Hospitals move specimens, medicines and files between floors all day, mostly on foot. We install hospital transport systems. We need a self-propelled electric track vehicle with a locked container, and the twin-track station that goes with it: the tracks, their supports and a holder for the user's screen. Behind the station each track turns up the wall to the next floor. Elsewhere in the building it also turns corners.

Nurses load the container standing up. It opens by electronic release, and by key when the power is off. Blood tubes must stay upright on the climb, and loose goods must not be thrown about. The inside has to be disinfected between loads without wiping. If power fails on a wall, the vehicle stays where it is. Our fitters must reach its electrical parts without lifting it off the track.

We expect to take 500 sets a year, each with one vehicle and one station, for dry indoor use.

| Need | Target or limit |
|---|---|
| Payload | 30 kg |
| Speed | 0.8 m/s level, 0.4 m/s vertical |
| Supply | 36 V DC; nothing live along level track between stations |
| One run without supply | 500 m level plus 30 m up |
| Container | at least 40 L |
| Kept level in it | at least 5 L, or 150 tubes of 13 mm |
| Empty vehicle | at most 35 kg (two-person lift) and 750 mm long |
| Opening for a single track on a wall | 550 mm wide, 800 mm deep |
| Floor depth from end of level running to wall | at most 1,000 mm |
| Loading edge above floor | at most 1,100 mm |
| Push on an obstacle, once seen and slowed for | at most 75 N |
| Locked lid | holds a 200 N pull at its front edge |
| Screen | VESA 75 mount, centre 800 to 1,050 mm above floor |
| Works cost | at most €7,000 a set |

---

**1. The wall sets the drive**

I expect an empty vehicle of about 30 kg, so 59.8 kg loaded. On the wall that is 59.8 × 9.81 = 587 N. With 15% for rolling and guiding, the drive must pull 675 N at 0.4 m/s. Level running needs far less force but twice the speed.

**2. A tyre for the level, teeth for the wall**

A tyre alone, at a friction of 0.5, would have to be pressed on with 675 / 0.5 = 1,350 N all the way up. A rack everywhere would be noisy and costly. So one shaft carries both a polyurethane wheel, 80 mm across under load, and a module 2, 40-tooth pinion of the same pitch diameter. On level track the pinion turns freely in an empty groove. Before the bend, an entry rack of 22 teeth, each 0.18 mm higher than the last, nudges it into step while the tyre can still creep.

**3. Worm, motor and brake**

- At 0.8 m/s the shaft turns at 191 rpm. A two-start worm at 15:1 asks 2,865 rpm of a motor wound for 3,000. A single-start worm would ask 5,730.
- 2.4 N m × 15 × 0.8 = 29 N m, or 720 N at 40 mm radius. That is 7% over the need.
- This worm does not lock itself. A spring-applied 4 N m brake on its shaft holds 4 × 15 / 0.04 = 1,500 N, 2.6 times the loaded weight, before gear friction helps.
- On a wall the brake can hang below the greased gear case, so a lip seal stands between them.

**4. A track that the vehicle can hang on**

With the centre of gravity taken at 300 mm from the bed and the axles 220 mm apart, the wall pulls the upper axle off the track with 587 × 300 / 220 = 800 N. The sprung drive pushes off the track too, and adds about 500 N on the climb. The track is therefore a channel with 6 mm flanges. The 42 mm wheels run in 43 mm of height, under the flanges. Separate hook rollers would do the same job with more parts. Eight acetal rollers with 0.8 mm a side steer the axles, which swivel ±15° for corners.

**5. Staying in mesh through an 800 mm bend**

Between the axles the bed falls away by 7.8 mm. A fixed drive would lose its grip there. It hangs instead in a sprung steel cradle, pivoted 82 mm along the track from the shaft. The bend takes about 5.6° of its 7° of drop. The pivot lies uphill, so tooth load draws the pinion into the rack. If the load reverses, a keeper roller under the track's flange limits the lift.

**6. Upright tubes in a bin that tilts**

Levelling the whole bin would be simplest for the user. But 426 × 349 mm sweeps a 551 mm circle, in a body 481 mm high. So the bin tilts, and a 280 × 200 × 112 mm stainless basket swings in it on two damped pivots. Two polypropylene boards confine loose goods. They stand in the outermost of ten slots while the basket is in, and in any once it is out. They reach to 4 mm under the lid, which keeps them in.

**7. One lid, two ways to open it**

A solenoid bolt catches a steel striker on the lid. The key's cam pushes the same bolt back without power. A UV-C lamp at the bin's rear end treats what its light reaches, and runs only when a second lid sensor reads shut.

**8. Touching an obstacle softly**

Infrared sensors slow the vehicle to 0.25 m/s, and within people's reach the drive board must never let it run faster. Each nose can then slide 24 mm on two rods, and opens the stop circuit after 1.5 mm. One spring gives 79,000 × 1.3⁴ / (8 × 16.7³ × 14) = 0.43 N/mm. Two of them, compressed 56.5 mm at full stroke, push with 49 N.

**9. Energy on board**

With 15% of the weight, about 90 N, as drag on the level, a run of 500 m and 30 m up takes 90 × 500 + 675 × 30 = 65 kJ at the wheel, about 28 Wh from the battery at 64% overall. The 36 V, 8 Ah pack holds 288 Wh. Its size follows from the 20 A peak, not from the run. Conductor rails lie only in the risers and under the vehicle's place on one station track. Leads from the chassis to the drive board rise through two 32 mm bushes and plug in behind the rear hatch.

**10. Where the cost aim decides**

Each set needs 20 rack segments. Cut steel would be stronger, but glass-filled nylon comes finished from three moulds. One track extrusion serves level, bend and riser. Shell, lid, liner and hatch are moulded, because their decks, ribs and screw posts then come with the part. The shell's mould is the largest tooling outlay.

**Making**

- Track and posts: 6063-T6, extruded, sawn and anodised; the bend is formed soft, then aged.
- Frame plates, cradle, bulkheads and brackets: laser cut and folded, with holes near bends cut afterwards.
- Shell, lid and hatch: ABS with walls of about 3 mm. Liner: polypropylene. All have draft.
- Gear case: milled 6061-T6, with the output shaft's three seats bored in one set-up.
- Shafts, pins and hubs: turned; the output shaft's seats are ground.
- Wheels: polyurethane moulded over aluminium hubs.
- Bought: motor, worm set, brake, bearings, battery, charger, screens, hinges, lock, lamp and sensors.

**Assembly and service**

1. Build the gearbox, motor and brake, then hang them in the cradle.
2. Close the two frame plates round the cradle, axles and noses.
3. Bolt on the base plate and rear bulkhead. Fit the shell with its front bay already wired.
4. Put drive board and battery in from the rear, and shut the hatch.
5. Add liner, boards, basket and lid. The lamp's lead plugs in behind the hatch.
6. On site, set posts and track, then racks. Feed the vehicle in at the open end and fit the buffers.

For service, four screws free the hatch. The brake has a hand release for moving a dead vehicle. On a wall the worm would then let it run down, so a way to hold it there must be worked out first.

**Check against the brief**

- Payload and climb: 720 N against 675 N on paper; the 7% margin, on an estimated mass and drag, is to be tested, and the motor enlarged if it fails.
- Speed: met by calculation at 36 V, 2,865 of 3,000 rpm at 0.8 m/s. That takes 36 × 2,865 / 3,000 = 34.4 V, so a nearly empty battery misses it; a faster winding or earlier charging must be worked out. At stations, and wherever else people can reach the track, the vehicle must be held to 0.25 m/s, for safety, and misses both targets there; the buyer has still to be asked about that.
- Supply: met, 36 V, with level rails only at the station.
- Run without supply: met by calculation, 28 of 288 Wh for the drive, and up to 18 more for brake and electronics, at about 30 W, if all 530 m are run at 0.25 m/s.
- Container: met, about 44 L, but only with the basket lifted out. With it in, loose goods have two end pockets of about 4 L.
- Kept level: met, 6.1 L or 180 tubes.
- Vehicle length: met, 652 mm over the noses.
- Vehicle mass: about 30 kg, to be weighed.
- Wall opening: met, 344 mm wide and 638 mm from the wall.
- Depth to the wall: met, 853 mm.
- Loading edge: met, 978 mm against 1,100 mm.
- Push on an obstacle: 49 N from the springs, to be tested.
- Lid pull: not shown. It hangs on two 2.9 mm screws in the lid's ABS posts, whose strength must be calculated, then tested.
- Screen: met, VESA 75, centre at about 920 mm.
- Electronic and key release: met, 6 mm of bolt stroke against 5 mm of overlap.
- Electrical access on the track: met for battery and drive board; not shown for the rest. Control board and motor need the shell off first, and a bolster stands 6 mm behind the motor's cap; a way in must be found before release.
- Loose goods: still open; see below.
- Holding on a wall without power: met by calculation, 1,500 N against 587 N.
- Corners: not shown, as the model has no corner track. There the pinion shifts inward, with 2 mm to spare in its groove; radius and groove must be worked out, then tested.
- Disinfection: not met, see below. Boards and basket are exchanged for washed ones, but even in the empty bin the lamp leaves one side of each slot rib and pivot seat in shadow, and the wall above its own hood.
- Cost: not costed; parts and moulds must be priced for 500 sets a year. Moulded racks, the single extrusion and folded sheet serve it.

Trade-offs that I accept:

- The first weight allowance, 118 kg for the set with 20 kg for the vehicle, is not held. The parts come to an estimated 133 kg, with 30 kg for the vehicle, and the drive is sized for that. The spare boards and basket add about 4 kg.
- The drive springs press the tyre down with about 450 N, more than the empty vehicle weighs. Empty, it rides up 1 mm, with its wheels against the flanges.

I do not accept that goods in an end pocket can still slide 40 mm along the track, and farther across it. Dividers or padding to hold them must be designed and tested.
Wherever they stand, the boards and the basket keep the lamp's light off parts of the bin and of each other. Each station must therefore be delivered with a spare set: two boards, and a basket with its tube rack and dampers. After a load the used set goes into a washing machine, the lamp treats the bin empty, and the clean set goes in. The dampers have polycarbonate cases, and must be tested in the washer before release.

The empty bin is not cured by this. Its slot ribs stand 12 mm proud and its pivot seats 8 mm, and their sides that face away from the lamp get no direct light. Nor does the wall above the lamp's hood. A second lamp, or shapes that the light can reach into, must be worked out and tested before release.

One risk I do not accept: at full speed, the blow on an obstacle that the sensor misses goes into the frame, which could injure someone. The drive board must therefore hold the vehicle to 0.25 m/s, whatever the sensor sees, at stations and wherever else people can reach the track. Only a tag where a stretch out of reach begins releases more, and only for the length of that stretch. From 0.25 m/s, 1.5 mm to the switch, 7.5 mm in the brake's 30 ms and about 8 mm of braking stay within the nose's 24 mm. Before release, a stop with the sensor covered must be tested.

To run at full speed, the track between stations must lie at least 2.7 m above the floor, or behind panels. Each building's route has to be worked out for that with the buyer. The model still lacks this track, corner track, the drive board's speed limit, the spare set, dividers or padding for the end pockets, and a cure for the shadows in the empty bin.

design.py (build123d, millimetres) builds the pieces and their assembly, and ends with product, the parts list, where each made piece names the folder of its shop programs. Part 1 of 5:

FILE: design.py
"""Hospital track vehicle for 30 kg at a twin-track station. x runs across the track, y along it, z up."""

import math
from functools import cache

from build123d import *


BOTH = (-1, 1)
UP = (Align.CENTER, Align.CENTER, Align.MIN)
DOWN = (Align.CENTER, Align.CENTER, Align.MAX)
PITCH = {3: 0.5, 4: 0.7, 5: 0.8, 6: 1, 8: 1.25, 10: 1.5, 12: 1.75}  # ISO coarse threads
CLEAR = {3: 3.4, 4: 4.5, 5: 5.5, 6: 6.6, 8: 9, 10: 11}  # ISO 273 clearance holes
SINK = 2.24  # ISO 10642 head, in screw diameters
CLINCH = {4: (5.4, 7.9, 2), 5: (6.4, 8.7, 2), 8: (10.5, 12.7, 5.5)}  # self-clinching nuts: shank, body, height
KEYWAY = {4: (2.5, 1.8), 5: (3, 2.3)}  # DIN 6885: depth in shaft and hub
KEY_L = 16
LEAD_IN, PLAY, GRIP, K5 = 0.5, 0.03, 0.03, 0.01  # chamfer; running clearance, press fit and bearing seat, all on the shaft
K7 = 0.01  # a bearing's seat in aluminium is so much under size
END_FLOAT = 0.15  # left to a shaft between its two bearings
SQUASH, DRIVE_SQUASH = 0.04, 0.3  # of a running wheel's tyre, and of the drive tyre under its springs
DRAFT = 0.5
SLOPE = math.tan(math.radians(DRAFT))

# Rack and pinion: ISO 53 teeth
MODULE, PRESSURE, BACKLASH = 2, 20, 0.3
TOOTH, FLANK = math.pi * MODULE, math.tan(math.radians(PRESSURE))
TIP, ROOT = MODULE, 1.25 * MODULE

# Track: one aluminium section; heights from its underside
TRACK_Z, TRACK_PITCH = 400, 415
TRACKS = (0, TRACK_PITCH)
TRACK_W, TRACK_H, TRACK_SIDE, TRACK_SKIN = 220, 62, 12, 3
FLANGE_W, FLANGE_T, BED_H = 35, 6, 13  # on a riser, the car's upper wheels hang on the flanges
BED_Z = TRACK_Z + BED_H
SLOT_MOUTH, SLOT_LIP, SLOT_W, SLOT_D = 8, 2.5, 14, 6  # 8 mm T-slots for M6 nuts
SIDE_SLOTS, FOOT_SLOT_X = (17, 43), 60
RACK_X, RACK_W, RACK_GROOVE, RACK_BASE = -35, 20, 24, 3
RACK_DEEP = ROOT + RACK_BASE
RAIL_X, RAIL_GROOVE, RAIL_DEEP = (-12, 8, 28), 12, 5
BEND_Y, BEND_R, BEND_TAIL = 59 * TOOTH, 800, 190  # the radius is the bed's: 200 rack teeth to the quarter turn
LEVEL_L, MAKE_UP_L, RISER_L = 1500, 110, 380  # level and riser lengths
BEND_ARC = math.pi / 2 * BEND_R
LEVEL_S, MAKE_UP_S = -BEND_TAIL - LEVEL_L, BEND_ARC + BEND_TAIL  # stations along the bed, from the start of the bend
RISER_S = MAKE_UP_S + MAKE_UP_L
RACK_TEETH, CURVED_TEETH, RACK_SCREW_TEETH = 36, 40, 11
RACK_L, CURVED_L = RACK_TEETH * TOOTH, CURVED_TEETH * TOOTH
RACK_S = [-RACK_L / 2] + [BEND_ARC + (k + 0.5) * RACK_L for k in range(3)]
CURVED_S = [(k + 0.5) * CURVED_L for k in range(5)]
ENTRY_TEETH, ENTRY_SCREW_TEETH, ENTRY_LAND = 22, 8, 0.6  # the entry rack, whose pointed teeth rise from the root
ENTRY_L = ENTRY_TEETH * TOOTH
ENTRY_S = -RACK_L - ENTRY_L / 2
RACK_SCREWS, ENTRY_SCREWS = ([k * teeth * TOOTH for k in (-1, 0, 1)] for teeth in (RACK_SCREW_TEETH, ENTRY_SCREW_TEETH))
RACK_SCREW_S = sorted([ENTRY_S + step for step in ENTRY_SCREWS] + [s + step for s in RACK_S + CURVED_S for step in RACK_SCREWS])
RAIL_W, RAIL_H, RAIL_L, RAIL_RAMP, CARRIER_WALL = 8, 4, 260, 60, 2  # conductor rails, high in the risers
CHARGING_Y = -90  # a third set begins here, under the car's place at the station
SPLICE, SPLICE_SCREWS = (SLOT_W - 0.3, 180, 5), (-75, -25, 25, 75)  # the bars fill their slots, and so line the lengths up
SPLICE_S = (-BEND_TAIL, MAKE_UP_S + MAKE_UP_L / 2)
TAG, LONG_TAG = (32, 54, 2), (35, 85, 22)
TAGS, LONG_TAG_Y = [(0, -683), (TRACK_PITCH, -694), (TRACK_PITCH, -456), (TRACK_PITCH, 20)], -915
EARTH_CLAMPS = [(0, -250), (TRACK_PITCH, -380)]

# Posts and brackets
POST, POST_WALL, POST_PORT, POST_THREAD = 80, 3, 20, 16  # section, wall, slots and screw ports from the middle
PLATE_T, BRACKET_T, HEAD_W = 6, 4, 150
POST_L = TRACK_Z - 2 * PLATE_T
ARM_Y = -185
POSTS = [(x, y) for x in TRACKS for y in (-1150, -420, 305)] + [(0, ARM_Y)]
PORTS = [(-POST_PORT, -POST_PORT), (POST_PORT, POST_PORT)]
PROP_ANGLE, PROP_L, SADDLE_REACH, SADDLE_DROP = 38, 535, 35, 35  # a taller post stands under each bend
FOOT, FOOT_HOLES = 124, 100
COVER, COVER_TOP, COVER_H, COVER_WALL = 146, 88, 80, 2.5
WALL_GAP, WALL_FOOT, WALL_BRACKET_H, WALL_BRACKET_S = 40, 40, 50, RISER_S + 250
JOINT_W, JOINT_ANCHORS = 88, (20, 60)  # the bracket behind each riser's two joints
BUFFER_D, BUFFER_L, BUFFER_Z, BUFFER_T, BUFFER_R, BUFFER_FOOT, BUFFER_SCREWS = 30, 30, 533, 8, 16, 120, 25  # where the level tracks end; the risers run on into the building

# Station arm and screen
ARM, ARM_WALL, ARM_R, ARM_Z = 40, 2, 120, 170
ARM_RUN, ARM_RISE, ARM_LEAN, ARM_SOCKET, ARM_GAP = 60, 623, 9, 18, 9
ARM_FOOT_H, ARM_FOOT_HOLES, ARM_FOOT_BORE = 100, 76, 30
PANEL, PANEL_BACK, PANEL_LIT, PANEL_TILT = (195, 280, 10), (140, 262, 12), (142, 212), 24
VESA, VESA_PLATE, VESA_T, VESA_CHEEK = 75, 95, 3, 26  # VESA 75, four M4

# Shell: heights from the lowest edge of its skirt
SHELL_Z = 515
CAR_L, CAR_W, CAR_H, WALL = 602, 344, 481, 3
SIDE_Y, SIDE_R = 150, 460  # the sides run straight to here, then sweep in
FACE_Y = 288  # the end faces above the lower band
BAND_H, SWEEP_H, BAND_R, CORNER_R = 193, 42, 8, 24
HEM_H, HEM_Y = 62, 212  # the skirt rises toward the ends, to clear the bends
SEAM_SIDE, SEAM_END, SEAM_Y, SEAM_RUN, SEAM_GAP = 463, 420, 235, 40, 2
SCOOP, SCOOP_Y, CREASE = 2.5, 230, [(-230, 168), (-70, 70, 300), (130, -20)]  # sunk side panel, and its crease as (y, z)
RIM = 3.8  # the wall's foot above the decks
DECK_Z, DECK_Y, DECK_SCREWS, LAMP_LEAD, LOCK_LEAD = 388, 224, (95, 246), (62, 256), (-100, -270)  # end decks under the lid
SCREEN_W, SCREEN_H, SCREEN_Z = 116, 74, 303
LAMP_D, LAMP_PITCH, LAMP_Z = 6, 25.5, 210
LAMP_X = [k * LAMP_PITCH for k in range(-2, 3)]
FITTING_X, LOCK_Z, BUTTON_Z, FITTING_D = 28, 405, 373, 12
TRIM_T, TRIM_Y, TRIM_Z, TRIM_BAND = 1.5, (-88, 192), (102, 362), (42, 22, 28, 20)  # band: front, rear, lower, upper
BADGE_D, BADGE_T, BADGE_AT = 84, 3, (22, 238)
NOTCH_Y, NOTCH_L, NOTCH_H = -170, 70, 12  # for the fingers under the lid's right edge
HATCH_W, HATCH_TOP, HATCH_R, HATCH_GAP = 250, 379, 8, 0.4  # in the rear face, from the hem up, over battery and drive board
HATCH_POSTS, HATCH_LOW = (70, 50), 120  # lower and upper posts, and the height of the lower ones

# Lid
CROWN_W, CROWN_L = 276, 390  # its flat top
BROW_W, BROW_Y, BROW_Z = 178, 276, 456  # where the top's slope ends
PAD_W, PAD_L, PAD_H = 164, 190, 2  # raised panel
HINGE_X, HINGE_L, HINGE_HOLES, HINGE_T, HINGE_D = (-55, 0, 55), 50, 30, 6, 13  # friction hinges on the rear face
HINGE_Z, LID_OPEN = SEAM_END + SEAM_GAP / 2, 100
LID_STOP, LID_STOP_AT, LID_STOP_DRAFT = (16, 2, 1.2), (60, -282.5), 3  # two pads under its front rim
BACKING_T, BACKING_EDGE = 3, 9  # brackets behind the hinges
LID_BRACKET_W, LID_BRACKET_KNEE, LID_BRACKET_Y = 154, 444.5, 234
SKIN, SKIN_R, SKIN_Z = (322, 440, 1.5), 30, 457  # inner skin
SKIN_SCREWS = (110, 170)
GASKET_GAP, GASKET_SQUEEZE, GASKET_FOOT, GASKET_LIP = 4, 0.3, (8, 6, 1), (1, 0.6)  # lip seal: foot's inset, width, thickness; lip's inset, thickness
SOLENOID, SOLENOID_X, SOLENOID_SCREWS, LATCH_Y = (52, 22, 24), 5.5, (-35, -8), -263
BOLT_W, BOLT_H, BOLT_OUT, BOLT_LAND, BOLT_STROKE, BOLT_BITE = 14, 8, 9, 0.4, 6, 5
BOLT_Z = LOCK_Z - 1
SENSOR_X, SENSOR_Y = (43, 61), -268  # lid sensors
STRIKER_T, STRIKER_Y, STRIKER_ROOT, STRIKER_SCREW_X = 2.5, (-250, -274), 440, (15, 31)
STRIKER_X = (SOLENOID_X + BOLT_OUT - BOLT_BITE, SENSOR_X[0] - 6, SENSOR_X[1] + 6)  # its left edge, the step in its toe, its right edge
STRIKER_TOE = BOLT_Z - BOLT_H / 2 - 0.4

# Bin, basket and end bays
BIN_L, BIN_W, BIN_H, BIN_R, LINER_WALL, LINER_FLOOR, LINER_RIB = 426, 313, 349, 25, 2.5, 3, 6
FLOOR_Z = SKIN_Z - BIN_H
LINER_H, LINER_RIM = BIN_H - GASKET_GAP, (323, 460)
# The bin tilts with the car. Liquids ride level in the basket; loose goods are shut in by two boards that reach from floor to lid:
# at the bin's ends while the basket hangs between the boards, and in any pair of slots once it is lifted out
SLOT_END, SLOT_PITCH, SLOT_COUNT, SLOT_PLAY, SLOT_RIB = 168, 25, 5, 0.6, (12, 240)  # the slots' hollow ribs: depth and height
SLOT_Y = sorted(end * (SLOT_END - k * SLOT_PITCH) for end in BOTH for k in range(SLOT_COUNT))  # a row on each side of the pivot seats
DIVIDER, DIVIDER_Y = (307, LINER_H, 10), (-SLOT_END, SLOT_END)  # the locked lid keeps the boards in their slots
HAND_HOLE, HAND_PITCH = (120, 28), 132  # two in each board, level with the lamp, which shines through them
LINER_SCREWS = (120, SLOT_END - SLOT_PITCH / 2)  # their heads stand between two slots
PIVOT_Z, PIVOT_D, PIVOT_FLATS = 175, 12, 9
SEAT, SEAT_SCREWS = (50, 44, 8), 34
DAMPER_D, DAMPER_HUB, DAMPER_LUG = 36, 22, (9, 6, 6)
BASKET, BASKET_T, BASKET_DROP, BASKET_EAR = (280, 200, 112), 1.2, 124, 16  # 6 L; it swings within 320
TUBES, TUBE_PITCH, TUBE_D, TUBE_RACK = (15, 12), (17.5, 15.5), 13.2, (270, 195, 55)
UV_Z, UV, UV_SCREWS, GUARD, GUARD_T, LAMP_BUSH = 312, (240, 20, 8), 200, (250, 30, 32), 0.8, 13
BASE_T = 3
BASE_Z = FLOOR_Z - LINER_FLOOR - LINER_RIB - BASE_T
BASE_BOLTS, GROMMETS, GROMMET_D = (70, 150), (120, 273), 32  # four M8 on 300 x 140; the two rear bushes pass every plug of the chassis
CHARGER, CHARGER_Y, CHARGER_SCREWS = (110, 54, 21), 203, 49  # under the base plate, which cools it
GRILLE, GRILLE_PITCH, GRILLE_SLOTS = (30, 5), 12, 9  # under the front bay, for the buzzer
BULKHEAD_W, BULKHEAD_Y, BULKHEAD_T, BULKHEAD_SCREWS = 244, 219, 3, (110, 241)
BULKHEAD_FOOT, BULKHEAD_TOPS, BULKHEAD_SIDE = 33, (39, 57), 20  # flanges; the tops are the front and the rear one's
BULKHEAD_H = DECK_Z - BASE_Z - BASE_T
BATTERY, STRAP_W, STRAP_T, STRAP_SCREWS, STRAP_PAD, PAD_SQUEEZE = (196, 45, 140), 30, 1.5, 113, (180, 20, 3), 1
DISPLAY, DISPLAY_SCREWS, DISPLAY_POST, FOAM_T = (134, 92, 17), (73, 38), 40, 4.5
BOARD_T, BOARD_EDGE = 1.6, 5
CONTROL, CONTROL_Z, CONTROL_POST = (200, 104), 168, 30
DRIVER, DRIVER_Z, DRIVER_POST = (220, 116), 316, 7
# Sockets on the boards, as (x, y) from the middle of each
CONTROL_SOCKETS = {"link": (-84, -34), "display": (64, 30), "lid": (79, 30), "stop": (92, 30), "interlock": (-79, 30), "lock": (-92, 30)}
DRIVER_SOCKETS = {"battery": (-96, 8), "pack": (-98, -30), "charger": (-80, -46), "motor": (-30, -46), "brake": (14, -48), "link": (34, -48), "encoder": (58, -48), "lamp": (-62, 48),
                  "rear sensor": (78, -48), "rear bumper": (91, -48), "front sensor": (78, -30), "front bumper": (91, -30), "reader": (97, -12)}
MOTOR_PEG = (8.2, -5.6)  # the peg that keys the motor's socket

# Frame
FRAME_X, FRAME_T, FRAME_FLANGE, FRAME_LOW, FRAME_END = 85, 2.5, 40, 470, 234
FRAME_TOP = SHELL_Z + BASE_Z
AXLE_Y, SWIVEL = 110, 15
BOLSTER, BOLSTER_Z, BOLSTER_SCREWS = (2 * FRAME_X, 24, 30), 487, 16
END_BAR, END_BAR_Z, END_BAR_SCREWS, END_BAR_PITCH = (2 * FRAME_X, 16, 30), 536, 16, 50
END_BAR_Y = [FRAME_END - END_BAR[1] / 2 - k * END_BAR_PITCH for k in (0, 1)]  # an outer and an inner one at each end
READER, READER_Z, READER_SCREWS = (44, 30, 15), 489, 30
LOOM_X, LOOM_Z, LOOM_CLIPS = 76, 592, {-1: (-130, -40, 40, 130), 1: (40, 130)}  # cables along the frame plates, and their clips on each side

# Nose: it stands 25 mm proud of the shell, and opens the stop circuit after 1.5 mm, at 30 N. Its infrared sensor has slowed
# the car to 0.25 m/s by then, from which it stops in 18 mm. If that fails, the blow goes through bar and guides into the frame.
NOSE_Z, NOSE_Y, NOSE_L, NOSE_WALL = 573, 326, 66, 2.5  # its top, its face
NOSE_W, NOSE_FACE_W, NOSE_H, NOSE_FACE_H, NOSE_BEVEL = 178, 108, 63, 57, 5
EYE_W, EYE_H, EYE_DROP, EYE_SCREWS = 29, 10, 15, 24
NOSE_PANEL, NOSE_PANEL_DROP, NOSE_SCREWS = (88, 24, 1), 39, (40, 10)
NOSE_STROKE = 24
BUMPER, BUMPER_DROP, BUMPER_NOTCH, BUMPER_CHAMFER = (96, 50, 16), 3.7, (60, 20), 4  # the bar behind its face
GUIDE_X, GUIDE_D, GUIDE_STOP_D, GUIDE_SEAT, GUIDE_BUSH, YOKE = 38, 10, 14, 14, (10, 12, 7, 18), (96, 20, 4)  # two rods, in bushes that span 68 mm
BUMPER_BACK = NOSE_Y - NOSE_WALL - BUMPER[2]
GUIDE_L = BUMPER_BACK - END_BAR_Y[1] + END_BAR[1] / 2 + 1  # from the bar to the yoke
NOSE_SPRING = dict(wire=1.3, outer=18, coils=14, free=105, fitted=BUMPER_BACK - FRAME_END - 1)

# Running gear
WHEEL_D, WHEEL_W, WHEEL_HUB, WHEEL_BEARING = 42, 18, 34, (10, 26, 8)  # bearing 6000
AXLE_Z = BED_Z + WHEEL_D / 2 - SQUASH
BEAM, STUB_SEAT, STUB_COLLAR = (140, 24, 22), 16, 5
WHEEL_X = BEAM[0] / 2 + STUB_COLLAR
CARRIER_T, CARRIER_SCREWS, GUARD_Y = 4, 18, 76
ROLLER_D, ROLLER_H, ROLLER_BORE, ROLLER_Y, ROLLER_FLANGE = 20, 10, 8, 33, 1.8
ROLLER_X = TRACK_W / 2 - TRACK_SIDE - ROLLER_D / 2 - 0.8  # the extruded channel's width is held to 1.2 either way
KINGPIN_D, KINGPIN_HEAD, KINGPIN_BUSH = 12, (18, 3), (12, 14, 12, 20)  # bush: bore, outside, length, flange
KINGPIN_THREAD, KINGPIN_THREAD_L, KINGPIN_WASHER = 8, 16, (8.4, 24, 2)  # the nut clamps an ISO 7093 washer on the shoulder, clear of the bush
KINGPIN_TOP = BOLSTER_Z + BOLSTER[2] / 2 + 1.2 - AXLE_Z  # its shoulder, from the axle's line
SPACER_L = BOLSTER_Z - BOLSTER[2] / 2 - 1 - AXLE_Z - BEAM[2] / 2 - CARRIER_T
COLLECTOR, COLLECTOR_SCREWS, SHOE, SHOE_DROP, SHOE_STROKE = (82, 32, 22), 35, (6, 20, 20), 3, 6
SHOE_LIFT = SHOE_DROP - RAIL_DEEP + CARRIER_WALL + RAIL_H  # on a rail

# Drive, from the point where the worm's plane meets the output shaft
PINION_TEETH, WORM_TEETH, WORM_STARTS, WORM_D = 40, 30, 2, 20
DRIVE_D, WORM_WHEEL_D = MODULE * PINION_TEETH, MODULE * WORM_TEETH
CASE_X, SHAFT_Z, WORM_Z = 8, BED_Z + DRIVE_D / 2, (WORM_D + WORM_WHEEL_D) / 2
WORM_L, RATIO = 40, WORM_TEETH / WORM_STARTS
CASE_R, CASE_BACK, CASE_FACE, CASE_TOP, CASE_FLAT, CASE_BORE = 44, -30, 22, 71, 37, 67
CASE_BOLTS = [(x, y) for x in (-22, 14) for y in (-20, 20)]
COVER_T, COVER_SPIGOT, COVER_PCD, O_RING = 8, 5.5, 78, (64, 1.5)
SHAFT_D, SHAFT_BEARING, SHAFT_SHOULDER, SEAL, WORM_WHEEL_W = 15, (15, 35, 11), 10, (20, 30, 7), 17  # bearing 6202
HUB_W, DRIVE_HUB_D, TYRE_D = RACK_W, 70, DRIVE_D + 2 * DRIVE_SQUASH
HUB_X = CASE_X - RACK_X - HUB_W / 2  # inner faces of pinion and drive wheel
WHEEL_SEAT, PINION_SEAT = 17, 14  # press fits, which carry 150 and 140 N m without their keys; a brake stop asks 56
SLEEVE_L = HUB_X - SHAFT_SHOULDER - SHAFT_BEARING[2]
SHAFT_END = HUB_X + HUB_W + 10
SHAFT_KEYS = ((-HUB_X - HUB_W / 2, PINION_SEAT), (-0.2, WHEEL_SEAT), (HUB_X + HUB_W / 2, SHAFT_D))
WORM_BEARING, WORM_SHOULDER, FLANGE_PCD, SPIGOT = (12, 32, 10), 32, 46, 2  # bearing 6201
WORM_SEAL = (12, 22, 7)  # DIN 3760; it keeps the case's grease off the brake, which hangs under it on a riser
STATOR_D, STATOR_BORE, STACK, WINDING, ROTOR_BORE, AIR_GAP = 85, 63, 23, 5.5, 51, 0.6
MOTOR_D, MOTOR_L, MOTOR_FLOOR, CAP_T, CAP_PCD, CAP_BOSS, CAP_CABLES = 96, 45, 5, 3, 90.5, (30, 7), (36, 10)
STACK_Y = CASE_R + MOTOR_FLOOR + 1 + WINDING
ROTOR_Y, ROTOR_NUT_Y, WORM_END = CASE_R - SPIGOT + 1, 66, 76
ENCODER_SCREWS, MAGNET, MAGNET_SEAT = 11, (6, 4), 2  # half of the magnet stands clear of the worm's steel
BRAKE_D, BRAKE_L, BRAKE_PCD, BRAKE_BORE, BRAKE_HUB, BRAKE_PLATE_T, FRICTION_T = 87, 36.3, 72, 11, 18, 7.5, 1.5
BRAKE_Y = CASE_R + BRAKE_PLATE_T + FRICTION_T
LEVER_L, LEVER_Z, LEVER_TURN, LEVER_SWING = 140, 29, 146, 10  # the hand release reaches out through the left frame plate
WORM_KEYS = ((55, WORM_BEARING[0]), (-BRAKE_Y - BRAKE_HUB / 2, BRAKE_BORE))
CRADLE_X, CRADLE_T, CRADLE_L, CRADLE_BUSH = 81, 6, 84, (10, 12, 7, 18)
CRADLE_R, CRADLE_LEG, CRADLE_SLOT = 10, 42, 20  # inside its bends; its arms' least height; the stop bolts' slots
# The pivot lies toward the rear, the end that climbs first: the load on the teeth then draws the pinion into the rack, with 25 N m at 620 N.
CRADLE_PIVOT, CRADLE_LIFT, CRADLE_DROP = (82, 31), 6, 7  # the bends take 5.6 deg of the drop
CRADLE_TOP = SHAFT_Z + CASE_TOP + CRADLE_T
SPRING_AT, STOP_BOLT_L, STOP_GAP = (58, -22), 110, 13.3
CRADLE_SPRING = dict(wire=3, outer=22, coils=14, free=100, fitted=FRAME_TOP - FRAME_T - CRADLE_TOP)
# Force the other way lifts the cradle, until a roller meets the underside of the track's flange: 2.5 of the teeth's 4 mm stay in mesh.
KEEPER_D, KEEPER_W, KEEPER_STUD, KEEPER_GAP = 22, 12, (10, 14), 1.5
KEEPER_Z = TRACK_Z + TRACK_H - FLANGE_T - KEEPER_GAP - KEEPER_D / 2
KEEPER_BLOCK, KEEPER_Y, KEEPER_NECK, KEEPER_SCREWS, KEEPER_THREAD = (30, 80, 18), 5, (44, 3), (16, 62), 11.5  # its block: the neck's height and depth; the screws' pitch and height over the roller


# ---------------------------------------------------------------- sketches and places

def grid(x, y):
    """Four places, mirrored both ways."""
    return [(sx * x, sy * y) for sx in BOTH for sy in BOTH]


def pair(half):
    return [(-half, 0), (half, 0)]


def polar(diameter, angles):
    return [(diameter / 2 * math.cos(math.radians(a)), diameter / 2 * math.sin(math.radians(a))) for a in angles]


def facing(x, y, z, way):
    """A place whose z axis points the given way."""
    return Plane((x, y, z), z_dir=way).location


def outline(corners):
    """A face through corners (x, y) or (x, y, radius)."""
    if sum(a[0] * b[1] - a[1] * b[0] for a, b in zip(corners, [*corners[1:], corners[0]])) < 0:
        corners = corners[::-1]
    with BuildSketch() as face:
        Polygon(*[c[:2] for c in corners], align=None)
        for x, y, radius in (c for c in corners if len(c) > 2):
            fillet(face.vertices().sort_by_distance((x, y, 0))[0], radius)
    return face.sketch


def mirrored(half):
    """Corners of an outline that is symmetric about its upright axis, from those of its right half."""
    return [*half, *[(-c[0], *c[1:]) for c in half[::-1] if c[0]]]


def prism(corners, plane, reach=400):
    """A cutter: the outline run both ways from its plane."""
    with BuildPart() as cutter:
        with BuildSketch(plane):
            add(outline(corners))
        extrude(amount=reach, both=True)
    return cutter.part


def folded(path, t, radius=None):
    """Section of sheet t thick on the left of the path, bent at an inside radius of t unless one is given."""
    points, r = [Vector(p) for p in path], radius or t
    lefts = [Vector(0, 0, 1).cross(b - a).normalized() for a, b in zip(points, points[1:])]
    near, far = [], []
    for point, before, after in zip(points, [lefts[0], *lefts], [*lefts, lefts[-1]]):
        across, turn = point + (before + after) * (t / (1 + before.dot(after))), before.cross(after).Z
        near.append((point.X, point.Y) + ((r + t if turn > 0 else r,) if abs(turn) > 1e-6 else ()))
        far.append((across.X, across.Y) + ((r if turn > 0 else r + t,) if abs(turn) > 1e-6 else ()))
    return outline(near + far[::-1])


def stepped(start, *steps, bore=False, lead=LEAD_IN):
    """A turned contour as (radius, z) from steps (diameter, end), its standing corners chamfered. A third size in a step is its own chamfer."""
    out, points, z = -1 if bore else 1, [], start
    for k, (d, end, *own) in enumerate(steps):
        drops = [out * (d - steps[n][0]) / 2 if 0 <= n < len(steps) else math.inf for n in (k - 1, k + 1)]
        first, last = [min(own[0] if own else lead, drop) if drop > 0.1 else 0 for drop in drops]
        points += [(d / 2 - out * first, z), (d / 2, z + first), (d / 2, end - last), (d / 2 - out * last, end)]
        z = end
    return [p for k, p in enumerate(points) if k == 0 or math.dist(p, points[k - 1]) > 1e-6]


def half_section(outside, inside=None):
    """What a turned piece is revolved from, between its outer and its inner contour."""
    inside = inside or [(0, outside[0][1]), (0, outside[-1][1])]
    return Plane.XZ * outline(outside + inside[::-1])


def hub_keyway(bore, key):
    with BuildSketch() as keyway:
        Rectangle(key, bore / 2 + KEYWAY[key][1], align=(Align.CENTER, Align.MIN))
    return keyway.sketch


def gear_outline(teeth):
    """Involute teeth with half the backlash, one of them on +x."""
    pitch = MODULE * teeth / 2
    base, root = pitch * math.cos(math.radians(PRESSURE)), pitch - ROOT
    roll = lambda r: math.sqrt(max((r / base) ** 2 - 1, 0)) - math.acos(min(base / r, 1))
    half = lambda r: math.degrees((TOOTH - BACKLASH) / 4 / pitch + roll(pitch) - roll(r))
    radii = [root + (ROOT + TIP) * k / 4 for k in range(5)]
    with BuildSketch() as gear:
        with BuildLine():
            for turn in (360 * k / teeth for k in range(teeth)):
                rising, falling = [[polar(2 * r, [turn + side * half(r)])[0] for r in radii] for side in BOTH]
                Spline(*rising)
                RadiusArc(rising[-1], falling[-1], -radii[-1])
                Spline(*falling[::-1])
                RadiusArc(falling[0], polar(2 * root, [turn + 360 / teeth - half(root)])[0], -root)
        make_face()
    return gear.sketch


def on_track(s, x=0, lift=0):
    """A place on the bed at station s: y along the track, z away from the bed."""
    turn = min(max(s, 0), BEND_ARC)
    return Pos(x, BEND_Y, BED_Z + BEND_R) * Rot(X=math.degrees(turn / BEND_R)) * Pos(0, s - turn, lift - BEND_R)


def side_plane(side, inset=0):
    """The floor of a sunk side panel, with x to the rear and y up; its z points to +x."""
    return Plane((side * (CAR_W / 2 - SCOOP - inset), 0, 0), x_dir=(0, 1, 0), z_dir=(1, 0, side * SLOPE))


def end_face(end, z, x=0):
    """A place on an upper end face of the shell, looking out; its y points up."""
    return Plane((x, end * (FACE_Y - z * SLOPE), z), x_dir=(-end, 0, 0), z_dir=(0, end, SLOPE)).location


def bin_wall(way, z):
    """A place on the bin's wall that lies the given way from its middle, looking in; its y points up."""
    reach = (BIN_W if way[0] else BIN_L) / 2 + (z - BIN_H / 2) * SLOPE
    return Plane((way[0] * reach, way[1] * reach, z), x_dir=(way[1], -way[0], 0), z_dir=(-way[0], -way[1], SLOPE)).location


# ---------------------------------------------------------------- track

def t_slot(at):
    """Corners of a T-slot in a face, as (along, depth)."""
    half = [(SLOT_MOUTH / 2, 0), (SLOT_MOUTH / 2, SLOT_LIP), (SLOT_W / 2, SLOT_LIP), (SLOT_W / 2, SLOT_LIP + SLOT_D)]
    return [(at - u, v) for u, v in half] + [(at + u, v) for u, v in half[::-1]]


def track_section():
    """Outline and voids of the track as (x, z), z from the bed."""
    edge, wall = TRACK_W / 2, TRACK_W / 2 - TRACK_SIDE
    groove = lambda x, w, deep: [(x + w / 2, BED_H), (x + w / 2, BED_H - deep), (x - w / 2, BED_H - deep), (x - w / 2, BED_H)]
    notch = lambda x: [(x + 1.5, BED_H), (x, BED_H - 1), (x - 1.5, BED_H)]
    side = [(edge, 0), *[(edge - v, u) for z in SIDE_SLOTS for u, v in t_slot(z)], (edge, TRACK_H), (edge - FLANGE_W, TRACK_H),
            (edge - FLANGE_W, TRACK_H - FLANGE_T), (wall, TRACK_H - FLANGE_T), (wall, BED_H)]
    left, right, relief = RAIL_X[0] - RAIL_GROOVE / 2 - 2, RAIL_X[-1] + RAIL_GROOVE / 2, BED_H - RAIL_DEEP - 3.5
    under = [*t_slot(-FOOT_SLOT_X), (left, 0), (left, relief), (right, relief), (right, 0), *t_slot(FOOT_SLOT_X)]
    bed = [*notch(edge - FLANGE_W - 5), *notch(right + 3.5)]
    for x in RAIL_X[::-1]:
        bed += groove(x, RAIL_GROOVE, RAIL_DEEP) + (notch(x - (RAIL_X[1] - RAIL_X[0]) / 2) if x > RAIL_X[0] else [])
    bed += [*groove(RACK_X, RACK_GROOVE, RACK_DEEP), *notch(-FOOT_SLOT_X), *notch(FLANGE_W + 5 - edge)]
    beside, roof = FOOT_SLOT_X + SLOT_W / 2 + TRACK_SKIN, BED_H - TRACK_SKIN - 0.5
    spans = [(TRACK_SKIN - wall, -beside), (right + TRACK_SKIN, 2 * FOOT_SLOT_X - beside), (beside, wall - TRACK_SKIN)]
    voids = [[(a, TRACK_SKIN), (b, TRACK_SKIN), (b, roof), (a, roof)] for a, b in spans]
    from_bed = lambda corners: [(x, z - BED_H) for x, z in corners]
    return from_bed(under + side + bed + [(-x, z) for x, z in side[::-1]]), [from_bed(void) for void in voids]


def hollow_section(corners, voids):
    with BuildSketch() as section:
        add(outline(corners))
        for void in voids:
            add(outline(void), mode=Mode.SUBTRACT)
    return section.sketch


def rack_holes(start, length):
    """Places of the rack's M3 holes in a length of track, in its own coordinates."""
    return [on_track(start).inverse() * on_track(s, RACK_X, -RACK_DEEP) for s in RACK_SCREW_S if start < s < start + length]


def straight_track(start, length):
    with BuildPart() as track:
        extrude(Plane.XZ * hollow_section(*track_section()), length, dir=(0, 1, 0))
        for place in rack_holes(start, length):
            with Locations(place):
                Hole(3 / 2, BED_H)
    return track.part


@cache
def make_level_track():
    return straight_track(LEVEL_S, LEVEL_L)


@cache
def make_make_up_track():
    return straight_track(MAKE_UP_S, MAKE_UP_L)


@cache
def make_riser_track():
    return straight_track(RISER_S, RISER_L)


@cache
def make_track_bend():
    with BuildPart() as bend:
        revolve(Plane.XZ.offset(-BEND_TAIL) * hollow_section(*track_section()), Axis((0, BEND_TAIL, BEND_R), (1, 0, 0)), 90)
        for end in bend.faces().filter_by(Axis.Y) + bend.faces().filter_by(Axis.Z):
            extrude(end, BEND_TAIL)
        with Locations(*rack_holes(-BEND_TAIL, BEND_ARC + 2 * BEND_TAIL)):
            Hole(3 / 2, BED_H)
    return bend.part


def rack_places(curved):
    """From a distance along a rack segment's pitch line to the place there."""
    return (lambda s: Pos(0, 0, BEND_R) * Rot(X=math.degrees(s / BEND_R)) * Pos(0, 0, -BEND_R)) if curved else (lambda s: Pos(0, s, 0))


def rack_tooth(grown=1):
    """Corners of a tooth, as (along, up). One that isn't fully grown is lower, and pointed."""
    thick = (TOOTH - BACKLASH / 2) / 4
    return mirrored([(-thick - ROOT * FLANK, -ROOT), (-thick + TIP * FLANK, TIP) if grown >= 1 else (-ENTRY_LAND / 2, TIP * (2 * grown - 1))])


def rack_segment(teeth, curved, screws=RACK_SCREWS, rising=1):
    """A nylon rack that begins and ends in a tooth gap; its screws lie under the root line."""
    along, end = rack_places(curved), teeth * TOOTH / 2 - 0.05
    point = lambda s, z: tuple((along(s) * Pos(0, 0, z)).position)[1:]
    top = [point((k + 0.5 - teeth / 2) * TOOTH + s, z) for k in range(teeth) for s, z in rack_tooth((k + 1) / rising)]
    with BuildPart() as seat:
        revolve(half_section([(1.6, -RACK_DEEP - 1), (1.9, -ROOT - 1.46), (3 * SINK / 2, -ROOT), (4.3, TIP + 1)]), Axis.Z)
    with BuildPart() as rack:
        with BuildSketch(Plane.YZ):
            with BuildLine():
                Polyline(point(-end, -RACK_DEEP), point(-end, -ROOT), *top, point(end, -ROOT), point(end, -RACK_DEEP))
                under = [point(s, -RACK_DEEP) for s in (end, 0, -end)]
                ThreePointArc(*under) if curved else Line(under[0], under[2])
            make_face()
        extrude(amount=RACK_W / 2, both=True)
        add([along(s) * seat.part for s in screws], mode=Mode.SUBTRACT)
    return rack.part


@cache
def make_rack():
    return rack_segment(RACK_TEETH, False)


@cache
def make_curved_rack():
    return rack_segment(CURVED_TEETH, True)


@cache
def make_entry_rack():
    """The pinion arrives in any phase: these teeth nudge it into step, 0.18 mm higher each, while the tyre still drives and can creep."""
    return rack_segment(ENTRY_TEETH, False, ENTRY_SCREWS, rising=ENTRY_TEETH)


def carrier_section():
    return mirrored([(RAIL_GROOVE / 2, 0), (RAIL_GROOVE / 2, RAIL_DEEP), (RAIL_W / 2, RAIL_DEEP), (RAIL_W / 2, CARRIER_WALL)])


@cache
def make_rail_carrier():
    with BuildPart() as carrier:
        extrude(Plane.XZ * outline(carrier_section()), RAIL_L, dir=(0, 1, 0))
    return carrier.part


@cache
def make_conductor_rail():
    """Both ends are cut on a slope, for the shoes to ride up."""
    ramp = RAIL_H * math.tan(math.radians(RAIL_RAMP))
    with BuildPart() as rail:
        extrude(Plane.YZ * outline([(0, 0), (RAIL_L, 0), (RAIL_L - ramp, RAIL_H), (ramp, RAIL_H)]), RAIL_W / 2, both=True)
    return rail.part


@cache
def make_splice_bar():
    with BuildPart() as bar:
        Box(*SPLICE, align=DOWN)
        with Locations(*[(0, y) for y in SPLICE_SCREWS]):
            Hole(6 / 2)
    return bar.part


# ---------------------------------------------------------------- posts, brackets, station arm

def post_section():
    """Outline and voids of the post: two T-slots a side, and four cores for screws."""
    half, inner, arm, core = POST / 2, POST / 2 - POST_WALL, POST_PORT - SLOT_W / 2 - POST_WALL, POST_PORT - 6
    corner, back = POST_PORT + SLOT_W / 2 + POST_WALL, POST / 2 - SLOT_LIP - SLOT_D - POST_WALL
    turned = lambda corners, k: [((c := complex(x, y) * 1j ** k).real, c.imag) for x, y in corners]
    side = [(-half, -half)] + [(u, v - half) for at in BOTH for u, v in t_slot(at * POST_PORT)]
    cross = [(-core, -core), (-core, -back), (-arm, -back), (-arm, -inner), (arm, -inner), (arm, -back), (core, -back)]
    square = [(corner, corner), (inner, corner), (inner, inner), (corner, inner)]
    return [c for k in range(4) for c in turned(side, k)], [[c for k in range(4) for c in turned(cross, k)], *[turned(square, k) for k in range(4)]]


def post_length(length, tapped_ends):
    with BuildPart() as post:
        extrude(hollow_section(*post_section()), length)
        with Locations(*[facing(x, y, length * (end > 0), (0, 0, end)) for end in tapped_ends for x, y in PORTS]):
            Hole(6 / 2, POST_THREAD)
    return post.part


@cache
def make_post():
    return post_length(POST_L, BOTH)


@cache
def make_bend_post():
    return post_length(PROP_L, (-1,))


@cache
def make_foot_plate():
    with BuildPart() as plate:
        with BuildSketch():
            RectangleRounded(FOOT, FOOT, 8)
            with GridLocations(FOOT_HOLES, FOOT_HOLES, 2, 2):
                Circle(CLEAR[8] / 2, mode=Mode.SUBTRACT)  # floor anchors
        extrude(amount=PLATE_T)
        with Locations(*[facing(x, y, 0, (0, 0, -1)) for x, y in PORTS]):
            CounterSinkHole(CLEAR[6] / 2, 6 * SINK / 2, counter_sink_angle=90)
    return plate.part


@cache
def make_head_plate():
    with BuildPart() as plate:
        with BuildSketch():
            RectangleRounded(HEAD_W, POST, 5)
            with GridLocations(2 * FOOT_SLOT_X, 0, 2, 1):
                Circle(CLEAR[6] / 2, mode=Mode.SUBTRACT)
        extrude(amount=PLATE_T)
        with Locations(*[(x, y, PLATE_T) for x, y in PORTS]):
            CounterSinkHole(CLEAR[6] / 2, 6 * SINK / 2, counter_sink_angle=90)
    return plate.part


def cover_body(inset=0):
    lean = (COVER - COVER_TOP) / 2 / COVER_H
    wide = COVER - 2 * inset * math.hypot(1, lean)
    with BuildPart() as body:
        for z in (0, COVER_H - inset):
            with BuildSketch(Plane.XY.offset(z)):
                RectangleRounded(wide - 2 * z * lean, wide - 2 * z * lean, 4 - inset)
        loft()
    return body.part


def cover_room():
    """Four ribs stand on the foot plate."""
    with BuildPart() as room:
        add(cover_body(COVER_WALL))
        for size in ((COVER, 1), (1, COVER)):
            with BuildSketch(Plane.XY.offset(PLATE_T)):
                Rectangle(*size)
            extrude(amount=COVER_H, taper=-DRAFT, mode=Mode.SUBTRACT)
        with BuildSketch(Plane.XY.offset(COVER_H)):
            Rectangle(POST + 0.4, POST + 0.4)
        extrude(amount=-COVER_H, taper=-DRAFT)
    return room.part


@cache
def make_foot_cover():
    with BuildPart() as cover:
        add(cover_body())
        add(cover_room(), mode=Mode.SUBTRACT)
    return cover.part


@cache
def make_bend_saddle():
    """Its face on z = 0 bears under the bend; its leg hangs plumb, on the post's near face."""
    knee = Vector(-SADDLE_REACH, 0)
    foot = knee + Vector(0, -1).rotate(Axis.Z, -PROP_ANGLE) * (SADDLE_DROP + 15)
    with BuildPart() as saddle:
        extrude(Plane.YZ * folded([(20, 0), knee, foot], BRACKET_T), HEAD_W / 2, both=True)
        with GridLocations(2 * FOOT_SLOT_X, 0, 2, 1):
            Hole(CLEAR[6] / 2, BRACKET_T)
        with Locations(saddle_leg()), GridLocations(2 * POST_PORT, 0, 2, 1):
            Hole(CLEAR[6] / 2, BRACKET_T)
    return saddle.part


def saddle_leg():
    """On the outside of the saddle's leg, between its two holes."""
    return Pos(0, -SADDLE_REACH, 0) * Rot(X=90 - PROP_ANGLE) * Pos(0, -SADDLE_DROP, 0)


@cache
def make_wall_bracket():
    half = HEAD_W / 2 + 10
    with BuildPart() as bracket:
        path = mirrored([(half + WALL_FOOT, BRACKET_T - WALL_GAP), (half, BRACKET_T - WALL_GAP), (half, 0)])
        extrude(Plane.XZ * folded(path, BRACKET_T), WALL_BRACKET_H / 2, both=True)
        with GridLocations(2 * FOOT_SLOT_X, 0, 2, 1):
            Hole(CLEAR[6] / 2)
        with GridLocations(2 * (half + WALL_FOOT - 15), 0, 2, 1):
            Hole(CLEAR[8] / 2)  # wall anchors
    return bracket.part


@cache
def make_joint_bracket():
    """Its back is anchored to the wall, and its wings are bolted to the splice bars: bend, make-up length and riser each hang on it."""
    with BuildPart() as bracket:
        path = mirrored([(-HEAD_W / 2, -BRACKET_T), (-JOINT_W / 2, -BRACKET_T), (-JOINT_W / 2, -WALL_GAP)])
        extrude(Plane.XZ * folded(path, BRACKET_T), SPLICE[1] / 2, both=True)
        with Locations(*[(side * FOOT_SLOT_X, y) for side in BOTH for y in SPLICE_SCREWS]):
            Hole(CLEAR[6] / 2)
        with Locations(*grid(*JOINT_ANCHORS)):
            Hole(CLEAR[8] / 2)  # wall anchors
    return bracket.part


@cache
def make_buffer_bracket():
    """It lies under the track's end, and stands up in front of it; it bears the 2 kN of a loaded car at full speed."""
    high, out = BUFFER_Z - TRACK_Z, -BUFFER_R
    with BuildPart() as bracket:
        extrude(Plane.YZ * folded([(BUFFER_FOOT, 0), (out, 0), (out, high + 20)], BUFFER_T, BUFFER_R), HEAD_W / 2, both=True)
        add(prism(mirrored([(HEAD_W / 2, -10), (HEAD_W / 2, 30), (25, high + 20, 10)]), Plane.XZ), mode=Mode.INTERSECT)
        with Locations((0, BUFFER_SCREWS)), GridLocations(2 * FOOT_SLOT_X, 0, 2, 1):
            Hole(CLEAR[6] / 2)
        with Locations(facing(0, out, high, (0, 1, 0))):
            Hole(CLEAR[8] / 2)
    return bracket.part


def arm_points():
    """Where the arm's bend ends, and the middle of its top."""
    lean = math.radians(ARM_LEAN)
    knee = Vector(-ARM_RUN - ARM_R * math.cos(lean), 0, ARM_R * (1 - math.sin(lean)))
    return knee, knee + Vector(-math.sin(lean), 0, math.cos(lean)) * ARM_RISE


def arm_top():
    """The underside of the screen plate."""
    return Pos(arm_points()[1]) * Rot(Y=-ARM_LEAN) * Pos(Z=ARM_GAP) * Rot(Y=ARM_LEAN - PANEL_TILT)


@cache
def make_station_arm():
    knee, top = arm_points()
    with BuildPart() as arm:
        with BuildLine():
            Line((0, 0, 0), (-ARM_RUN, 0, 0))
            TangentArc((-ARM_RUN, 0, 0), knee, tangent=(-1, 0, 0))
            Line(knee, top)
        with BuildSketch(Plane.YZ):
            RectangleRounded(ARM, ARM, 2 * ARM_WALL)
            RectangleRounded(ARM - 2 * ARM_WALL, ARM - 2 * ARM_WALL, ARM_WALL, mode=Mode.SUBTRACT)
        sweep()
        with Locations(facing(-ARM_SOCKET, 0, -ARM / 2, (0, 0, -1))):
            Hole(12.2 / 2, ARM_WALL)  # for the screen's socket
    return arm.part


@cache
def make_arm_foot():
    with BuildPart() as foot:
        with BuildSketch():
            RectangleRounded(POST, ARM_FOOT_H, 5)
            Circle(ARM_FOOT_BORE / 2, mode=Mode.SUBTRACT)  # the socket's nut and lead go in here
            with GridLocations(2 * POST_PORT, ARM_FOOT_HOLES, 2, 2):
                Circle(CLEAR[6] / 2, mode=Mode.SUBTRACT)
        extrude(amount=PLATE_T)
    return foot.part


@cache
def make_screen_plate():
    """Two cheeks are folded down over the arm, and welded to it at the screen's tilt."""
    with BuildPart() as plate:
        with BuildSketch():
            RectangleRounded(VESA_PLATE, VESA_PLATE, 8)
            with GridLocations(0, VESA_PLATE, 1, 2):
                Rectangle(ARM + 2 * VESA_T, VESA_PLATE - ARM + 4 * VESA_T, mode=Mode.SUBTRACT)
        extrude(amount=VESA_T)
        extrude(Plane.YZ * folded(mirrored([(-ARM / 2, -VESA_CHEEK), (-ARM / 2, 0)]), VESA_T), ARM / 2, both=True)
        Hole(14 / 2)
        with GridLocations(VESA, VESA, 2, 2):
            Hole(CLEAR[4] / 2)
    return plate.part


# ---------------------------------------------------------------- shell and lid

def plan(z, half_length, radius, inset=0):
    """The container seen from above at height z: straight sides that sweep in to flat ends."""
    side, end = CAR_W / 2 - z * SLOPE - inset, half_length - z * SLOPE - inset
    sweep_r, corner_r = SIDE_R - z * SLOPE - inset, radius - inset
    turn = math.degrees(math.asin((end - corner_r - SIDE_Y) / (sweep_r - corner_r)))
    with BuildSketch(Plane.XY.offset(z)) as section:
        with BuildLine():
            Line((side, -SIDE_Y), (side, SIDE_Y))
            flank = JernArc((side, SIDE_Y), (0, 1), sweep_r, turn)
            corner = JernArc(flank @ 1, flank % 1, corner_r, 90 - turn)
            mirror([flank, corner], Plane.XZ)
            mirror(about=Plane.YZ)
            for y in (-end, end):
                Line(((corner @ 1).X, y), (-(corner @ 1).X, y))
        make_face()
    return section.sketch

def scoop(side, inset):
    """Cutter for the sunk panel of one side; it fades out where the side sweeps in."""
    corners = [(y, z - inset, *radius) for y, z, *radius in CREASE] + [(SCOOP_Y, -30), (SCOOP_Y, CAR_H + 20), (-SCOOP_Y, CAR_H + 20)]
    with BuildPart() as cutter:
        extrude(side_plane(side, inset) * outline(corners), side * 10)
    return cutter.part


@cache
def shell_body(inset=0, top=CAR_H):
    """The container as a solid; with an inset, the room inside it."""
    proud, band = CAR_L / 2 - FACE_Y, BAND_H - inset
    left = [(1 - k / 4) ** 2 for k in range(5)]
    hollow = [plan(band + SWEEP_H * k / 4, FACE_Y + proud * share, CORNER_R + (BAND_R - CORNER_R) * share, inset) for k, share in enumerate(left)]
    with BuildPart() as body:
        loft([plan(-10, CAR_L / 2, BAND_R, inset), hollow[0]])  # lower band
        loft(hollow)  # hollow sweep above it
        loft([hollow[-1], plan(top, FACE_Y, CORNER_R, inset)])
        add([scoop(side, inset) for side in BOTH], mode=Mode.SUBTRACT)
    return body.part


def above_seam(lift=0):
    """All that lies over the seam between shell and lid."""
    return prism(mirrored([(SEAM_Y + lift / 2, SEAM_SIDE + lift, 60), (SEAM_Y + SEAM_RUN + lift / 2, SEAM_END + lift, 12), (CAR_L, SEAM_END + lift), (CAR_L, 2 * CAR_H)]), Plane.YZ)


def below_hem():
    """All that lies under the skirt's edge."""
    return prism(mirrored([(HEM_Y, 0, 40), (CAR_L / 2 - 6, HEM_H, 4), (CAR_L, HEM_H), (CAR_L, -CAR_H)]), Plane.YZ)


def shell_well():
    """The room over the two decks, the bin's opening between them, and the holes in them."""
    with BuildPart() as well:
        loft([plan(DECK_Z, FACE_Y, CORNER_R, RIM), plan(CAR_H, FACE_Y, CORNER_R, RIM - 2 * SLOPE * (CAR_H - DECK_Z))])
        with Locations(*[Pos(side * (CAR_W / 2 - SCOOP - RIM - DECK_Z * SLOPE), 0, DECK_Z) * Rot(Y=side * DRAFT) * Pos(side * 10, 0, 0) for side in BOTH]):
            Box(20, CAR_L, CAR_H, mode=Mode.SUBTRACT)
        with Locations(*[(0, end * (DECK_Y + CAR_L / 4), DECK_Z) for end in BOTH]):
            Box(CAR_W, CAR_L / 2, 2 * WALL, mode=Mode.SUBTRACT)
        with BuildSketch(Plane.XY.offset(DECK_Z)):
            with Locations(*grid(*DECK_SCREWS), *[(at, -DECK_SCREWS[1]) for at in SOLENOID_SCREWS]):
                Circle(CLEAR[4] / 2)
            with Locations(LAMP_LEAD):
                Circle(LAMP_BUSH / 2 + 1.5)
            with Locations(LOCK_LEAD):
                Circle(12 / 2)
            with Locations(*[(x, SENSOR_Y) for x in SENSOR_X]):
                Circle(8.2 / 2)
        extrude(amount=WALL)
    return well.part


def face_openings():
    """The screen's window, five lamp holes, and the holes of lock and button."""
    with BuildPart() as openings:
        with BuildSketch(Plane.XZ.offset(FACE_Y - 9)):
            with Locations((0, SCREEN_Z)):
                RectangleRounded(SCREEN_W, SCREEN_H, 2)
            with Locations(*[(x, LAMP_Z) for x in LAMP_X]):
                Circle(LAMP_D / 2)
            with Locations((FITTING_X, LOCK_Z), (FITTING_X, BUTTON_Z)):
                Circle(FITTING_D / 2 + 0.1)
        extrude(amount=30)
    return openings.part


def finger_notch():
    with BuildPart() as notch:
        corners = [(NOTCH_Y + y, SEAM_SIDE + z, *radius) for y, z, *radius in mirrored([(NOTCH_L / 2 - 8, -NOTCH_H, 8), (NOTCH_L / 2, 1)])]
        extrude(Plane.YZ.offset(CAR_W / 2) * outline(corners), -20)
    return notch.part


def hatch_opening(inset=0):
    low, high = HEM_H - 2 * HATCH_R, HATCH_TOP
    with BuildPart() as opening:
        with BuildSketch(Plane.XZ.offset(-CAR_L / 2 - 10)):
            with Locations((0, (low + high) / 2)):
                RectangleRounded(HATCH_W - 2 * inset, high - low - 2 * inset, HATCH_R - inset)
        extrude(amount=CAR_L / 2 - FACE_Y + 19)
    return opening.part


def hinge_holes(leaf):
    """Places of the hinge screws on the rear face: leaf -1 is the shell's, 1 the lid's."""
    return [end_face(1, HINGE_Z, x) * Pos(k * HINGE_HOLES / 2, leaf * HINGE_HOLES / 2) for x in HINGE_X for k in BOTH]


@cache
def make_shell():
    with BuildPart() as shell:
        add(shell_body())
        add([above_seam(), below_hem()], mode=Mode.SUBTRACT)
        add(shell_body(WALL, DECK_Z), mode=Mode.SUBTRACT)
        add(shell_well(), mode=Mode.SUBTRACT)
        add([face_openings(), hatch_opening(), finger_notch()], mode=Mode.SUBTRACT)
        with Locations(*hinge_holes(-1)):
            Hole(CLEAR[5] / 2, 2 * WALL)
    return shell.part


def before_rear_face(inset=0):
    """All that lies before the flat middle of the rear face, with its band and hollow sweep."""
    at = lambda y, z: (y - z * SLOPE - inset, z)
    band = BAND_H - inset
    with BuildPart() as body:
        with BuildSketch(Plane.YZ):
            with BuildLine():
                Polyline(at(FACE_Y, band + SWEEP_H), at(FACE_Y, CAR_H), (0, CAR_H), (0, 0), at(CAR_L / 2, 0), at(CAR_L / 2, band))
                Bezier(at(CAR_L / 2, band), at(FACE_Y, band + SWEEP_H / 2), at(FACE_Y, band + SWEEP_H))
            make_face()
        extrude(amount=CAR_W, both=True)
    return body.part


def hatch_seats():
    """The ends of the hatch's four posts, looking out: the lower ones stand on the bulkhead, the upper ones on the drive board's corners."""
    web, (x, up) = BULKHEAD_Y + BULKHEAD_T, board_holes(DRIVER)[3]
    rows = (web + HATCH_POSTS[0], HATCH_LOW), (web + DRIVER_POST + BOARD_T + HATCH_POSTS[1], DRIVER_Z + up)
    return [facing(side * x, y, z, (0, 1, 0)) for y, z in rows for side in BOTH]


@cache
def make_hatch():
    with BuildPart() as hatch:
        add(before_rear_face())
        add([before_rear_face(WALL), below_hem()], mode=Mode.SUBTRACT)
        add(hatch_opening(HATCH_GAP), mode=Mode.INTERSECT)
        for seat in hatch_seats():
            high = hatch_depth(seat) - 1
            with Locations(seat):
                Cone(3.4, 3.4 + high * 2 * SLOPE, high, align=UP)
                Cylinder(CLEAR[3] / 2, 20, align=UP, mode=Mode.SUBTRACT)
    return hatch.part


def hatch_depth(seat):
    """From a post's end to the hatch's outside."""
    _, y, z = seat.position
    return (CAR_L / 2 if z < BAND_H else FACE_Y) - z * SLOPE - y


def lid_rings(inset):
    """Three quarter rings of points round the lid: on the seam, over its shoulder, and on the edge of its top."""
    side, crown_x = CAR_W / 2 - SCOOP - SEAM_SIDE * SLOPE, CROWN_W / 2
    edge = plan(SEAM_END + 5, FACE_Y, CORNER_R).wire()
    rows = [  # a point by the seam, its partner on the top's edge, and how full the shoulder between them is
        ((side, 0, SEAM_SIDE), (crown_x, 0), 0.16), ((side, 70, SEAM_SIDE), (crown_x, 70), 0.16), ((side, 130, SEAM_SIDE), (crown_x, 130), 0.16),
        ((side, 175, SEAM_SIDE), (crown_x, 172), 0.16), ((side, 205, SEAM_SIDE), (crown_x - 2, CROWN_L / 2), 0.15), ((161, 230, 460), (127, 213), 0.12),
        ((156, 252, 444), (117, 230), 0.1), ((151, 269, 426), (107, 246), 0.08), ((144, 280, SEAM_END), (99, 260), 0.07), ((132, 284, SEAM_END), (91, 271), 0.06),
        ((112, 285, SEAM_END), (BROW_W / 2 - 9, BROW_Y), 0.05), ((80, 285, SEAM_END), (60, BROW_Y), 0.05), ((40, 285, SEAM_END), (30, BROW_Y), 0.05), ((0, 285, SEAM_END), (0, BROW_Y), 0.05)]
    rings = [[], [], []]
    for (x, y, z), (top_x, top_y), full in rows:
        near = edge.closest_points(Vector(x, y, SEAM_END))[0]
        low = Vector(min(near.X, side), near.Y, z)
        high = Vector(top_x, top_y, CAR_H + 0.6 - (CAR_H - BROW_Z) * max(top_y - CROWN_L / 2, 0) / (BROW_Y - CROWN_L / 2))
        run, rise = Vector(high.X - low.X, high.Y - low.Y), Vector(0, 0, high.Z - low.Z)
        for ring, point in zip(rings, (low, low + run * (0.5 - full) + rise * (0.5 + full * 0.7), high)):
            ring.append(point)
    normals = [[], [], []]
    for ring, slopes, normal in zip(rings, ((-3, 4, -1), (-1, 0, 1), (1, -4, 3)), normals):
        for k, point in enumerate(ring):
            along = Vector(0, 1, 0) if k == 0 else Vector(-1, 0, 0) if k == len(ring) - 1 else (ring[k + 1] - point).normalized() + (point - ring[k - 1]).normalized()
            normal.append(along.cross(sum((r[k] * weight for r, weight in zip(rings, slopes)), Vector())).normalized())
    return [[point - way * inset for point, way in zip(ring, normal)] for ring, normal in zip(rings, normals)]


def all_round(quarter):
    half = [*quarter, *[Vector(-p.X, p.Y, p.Z) for p in quarter[-2::-1]]]
    return [*half, *[Vector(p.X, -p.Y, p.Z) for p in half[-2:0:-1]]]


def above_crown(inset):
    """All that lies over the lid's top, which falls toward both ends."""
    far, fall = CROWN_L / 2 + 150, 150 * (CAR_H - BROW_Z) / (BROW_Y - CROWN_L / 2)
    return prism(mirrored([(CROWN_L / 2, CAR_H - inset, 150), (far, CAR_H - inset - fall), (far, 2 * CAR_H)]), Plane.YZ)


@cache
def lid_body(inset=0):
    """The lid as a solid that runs on below the seam; with an inset, the room inside it."""
    rings, shoulder = lid_rings(inset), all_round(lid_rings(0)[1])
    rings = [[Vector(p.X, p.Y, SEAM_END - 15 - inset) for p in rings[0]], *rings, [Vector(p.X * 0.9, p.Y * 0.95, CAR_H + 15) for p in rings[2]]]
    steps = [0]
    for a, b in zip(shoulder, shoulder[1:] + shoulder[:1]):
        steps.append(steps[-1] + (b - a).length)
    wires = [Wire([Edge.make_spline(all_round(ring), periodic=True, parameters=steps)]) for ring in rings]
    skin = [face for part in (wires[:2], wires[1:4], wires[3:]) for face in Shell.make_loft(part).faces()]
    pad_y = lambda z: FACE_Y - z * SLOPE - inset
    pad = [(BROW_Y - 16, SEAM_END - 10), (pad_y(SEAM_END - 10), SEAM_END - 10), (pad_y(BROW_Z - 7), BROW_Z - 7 - inset), (BROW_Y - 16, BROW_Z - 2 - inset)]
    with BuildPart() as body:
        add(Solid(Shell([Face(wires[0]), *skin, Face(wires[-1])])).fix())
        add(above_crown(inset), mode=Mode.SUBTRACT)
        with BuildSketch(Plane.XY.offset(CAR_H - inset - 1)):
            RectangleRounded(PAD_W + 6 - inset, PAD_L + 6 - inset, 8)
        extrude(amount=PAD_H + 1, taper=45)  # raised panel
        half = HINGE_X[-1] + HINGE_L / 2 + 4 - inset
        add(prism(pad, Plane.YZ) & prism(mirrored([(half, SEAM_END - 10), (half - 2, CAR_H)]), Plane.XZ))  # flat seat for the hinges
    return body.part


def skin_bosses():
    """The inner skin's screws as (x, y, z of the boss's end); the rear ones hold the hinges' bracket too."""
    return [(x, y, SKIN_Z + SKIN[2] + BACKING_T * (y > 0)) for x, y in grid(*SKIN_SCREWS)]


STRIKER_BOSSES = [(x, SENSOR_Y, STRIKER_ROOT) for x in STRIKER_SCREW_X]


def lid_room():
    with BuildPart() as room:
        add(lid_body(WALL))
        for x, y, z in skin_bosses() + STRIKER_BOSSES:
            with Locations((x, y, z)):
                Cone(3.2, 3.5, CAR_H - z, align=UP, mode=Mode.SUBTRACT)
                Cone(1.2, 1, 13, align=UP)
    return room.part


def lid_stops():
    """A lid that is slammed or leant on lands with these pads on the shell's rim, before the striker reaches the sensors."""
    (x, y), (long, wide, high) = LID_STOP_AT, LID_STOP
    with BuildPart() as stops:
        with BuildSketch(Plane.XY.offset(SEAM_END + SEAM_GAP)):
            with Locations((-x, y), (x, y)):
                SlotOverall(long, wide)
        extrude(amount=-high, taper=LID_STOP_DRAFT)
    return stops.part


@cache
def make_lid():
    with BuildPart() as lid:
        add(lid_body())
        add(lid_room(), mode=Mode.SUBTRACT)
        add(above_seam(SEAM_GAP), mode=Mode.INTERSECT)
        add(lid_stops())
        with Locations(*hinge_holes(1)):
            Hole(CLEAR[5] / 2, 2 * WALL)
    return lid.part


@cache
def make_side_trim():
    """A band round the badge, with a square lower corner toward the front."""
    (front, rear), (low, high), band = TRIM_Y, TRIM_Z, TRIM_BAND
    with BuildPart() as trim:
        with BuildSketch():
            add(outline([(front, low, 16), (rear, low, 40), (rear, high, 40), (front + 12, high, 85)]))
            add(outline([(front + band[0], low + band[2], 16), (rear - band[1], low + band[2], 25), (rear - band[1], high - band[3], 25), (front + band[0] + 8, high - band[3], 70)]), mode=Mode.SUBTRACT)
        extrude(amount=TRIM_T)
    return trim.part


@cache
def make_badge():
    with BuildPart() as badge:
        Cylinder(BADGE_D / 2, BADGE_T, align=UP)
    return badge.part
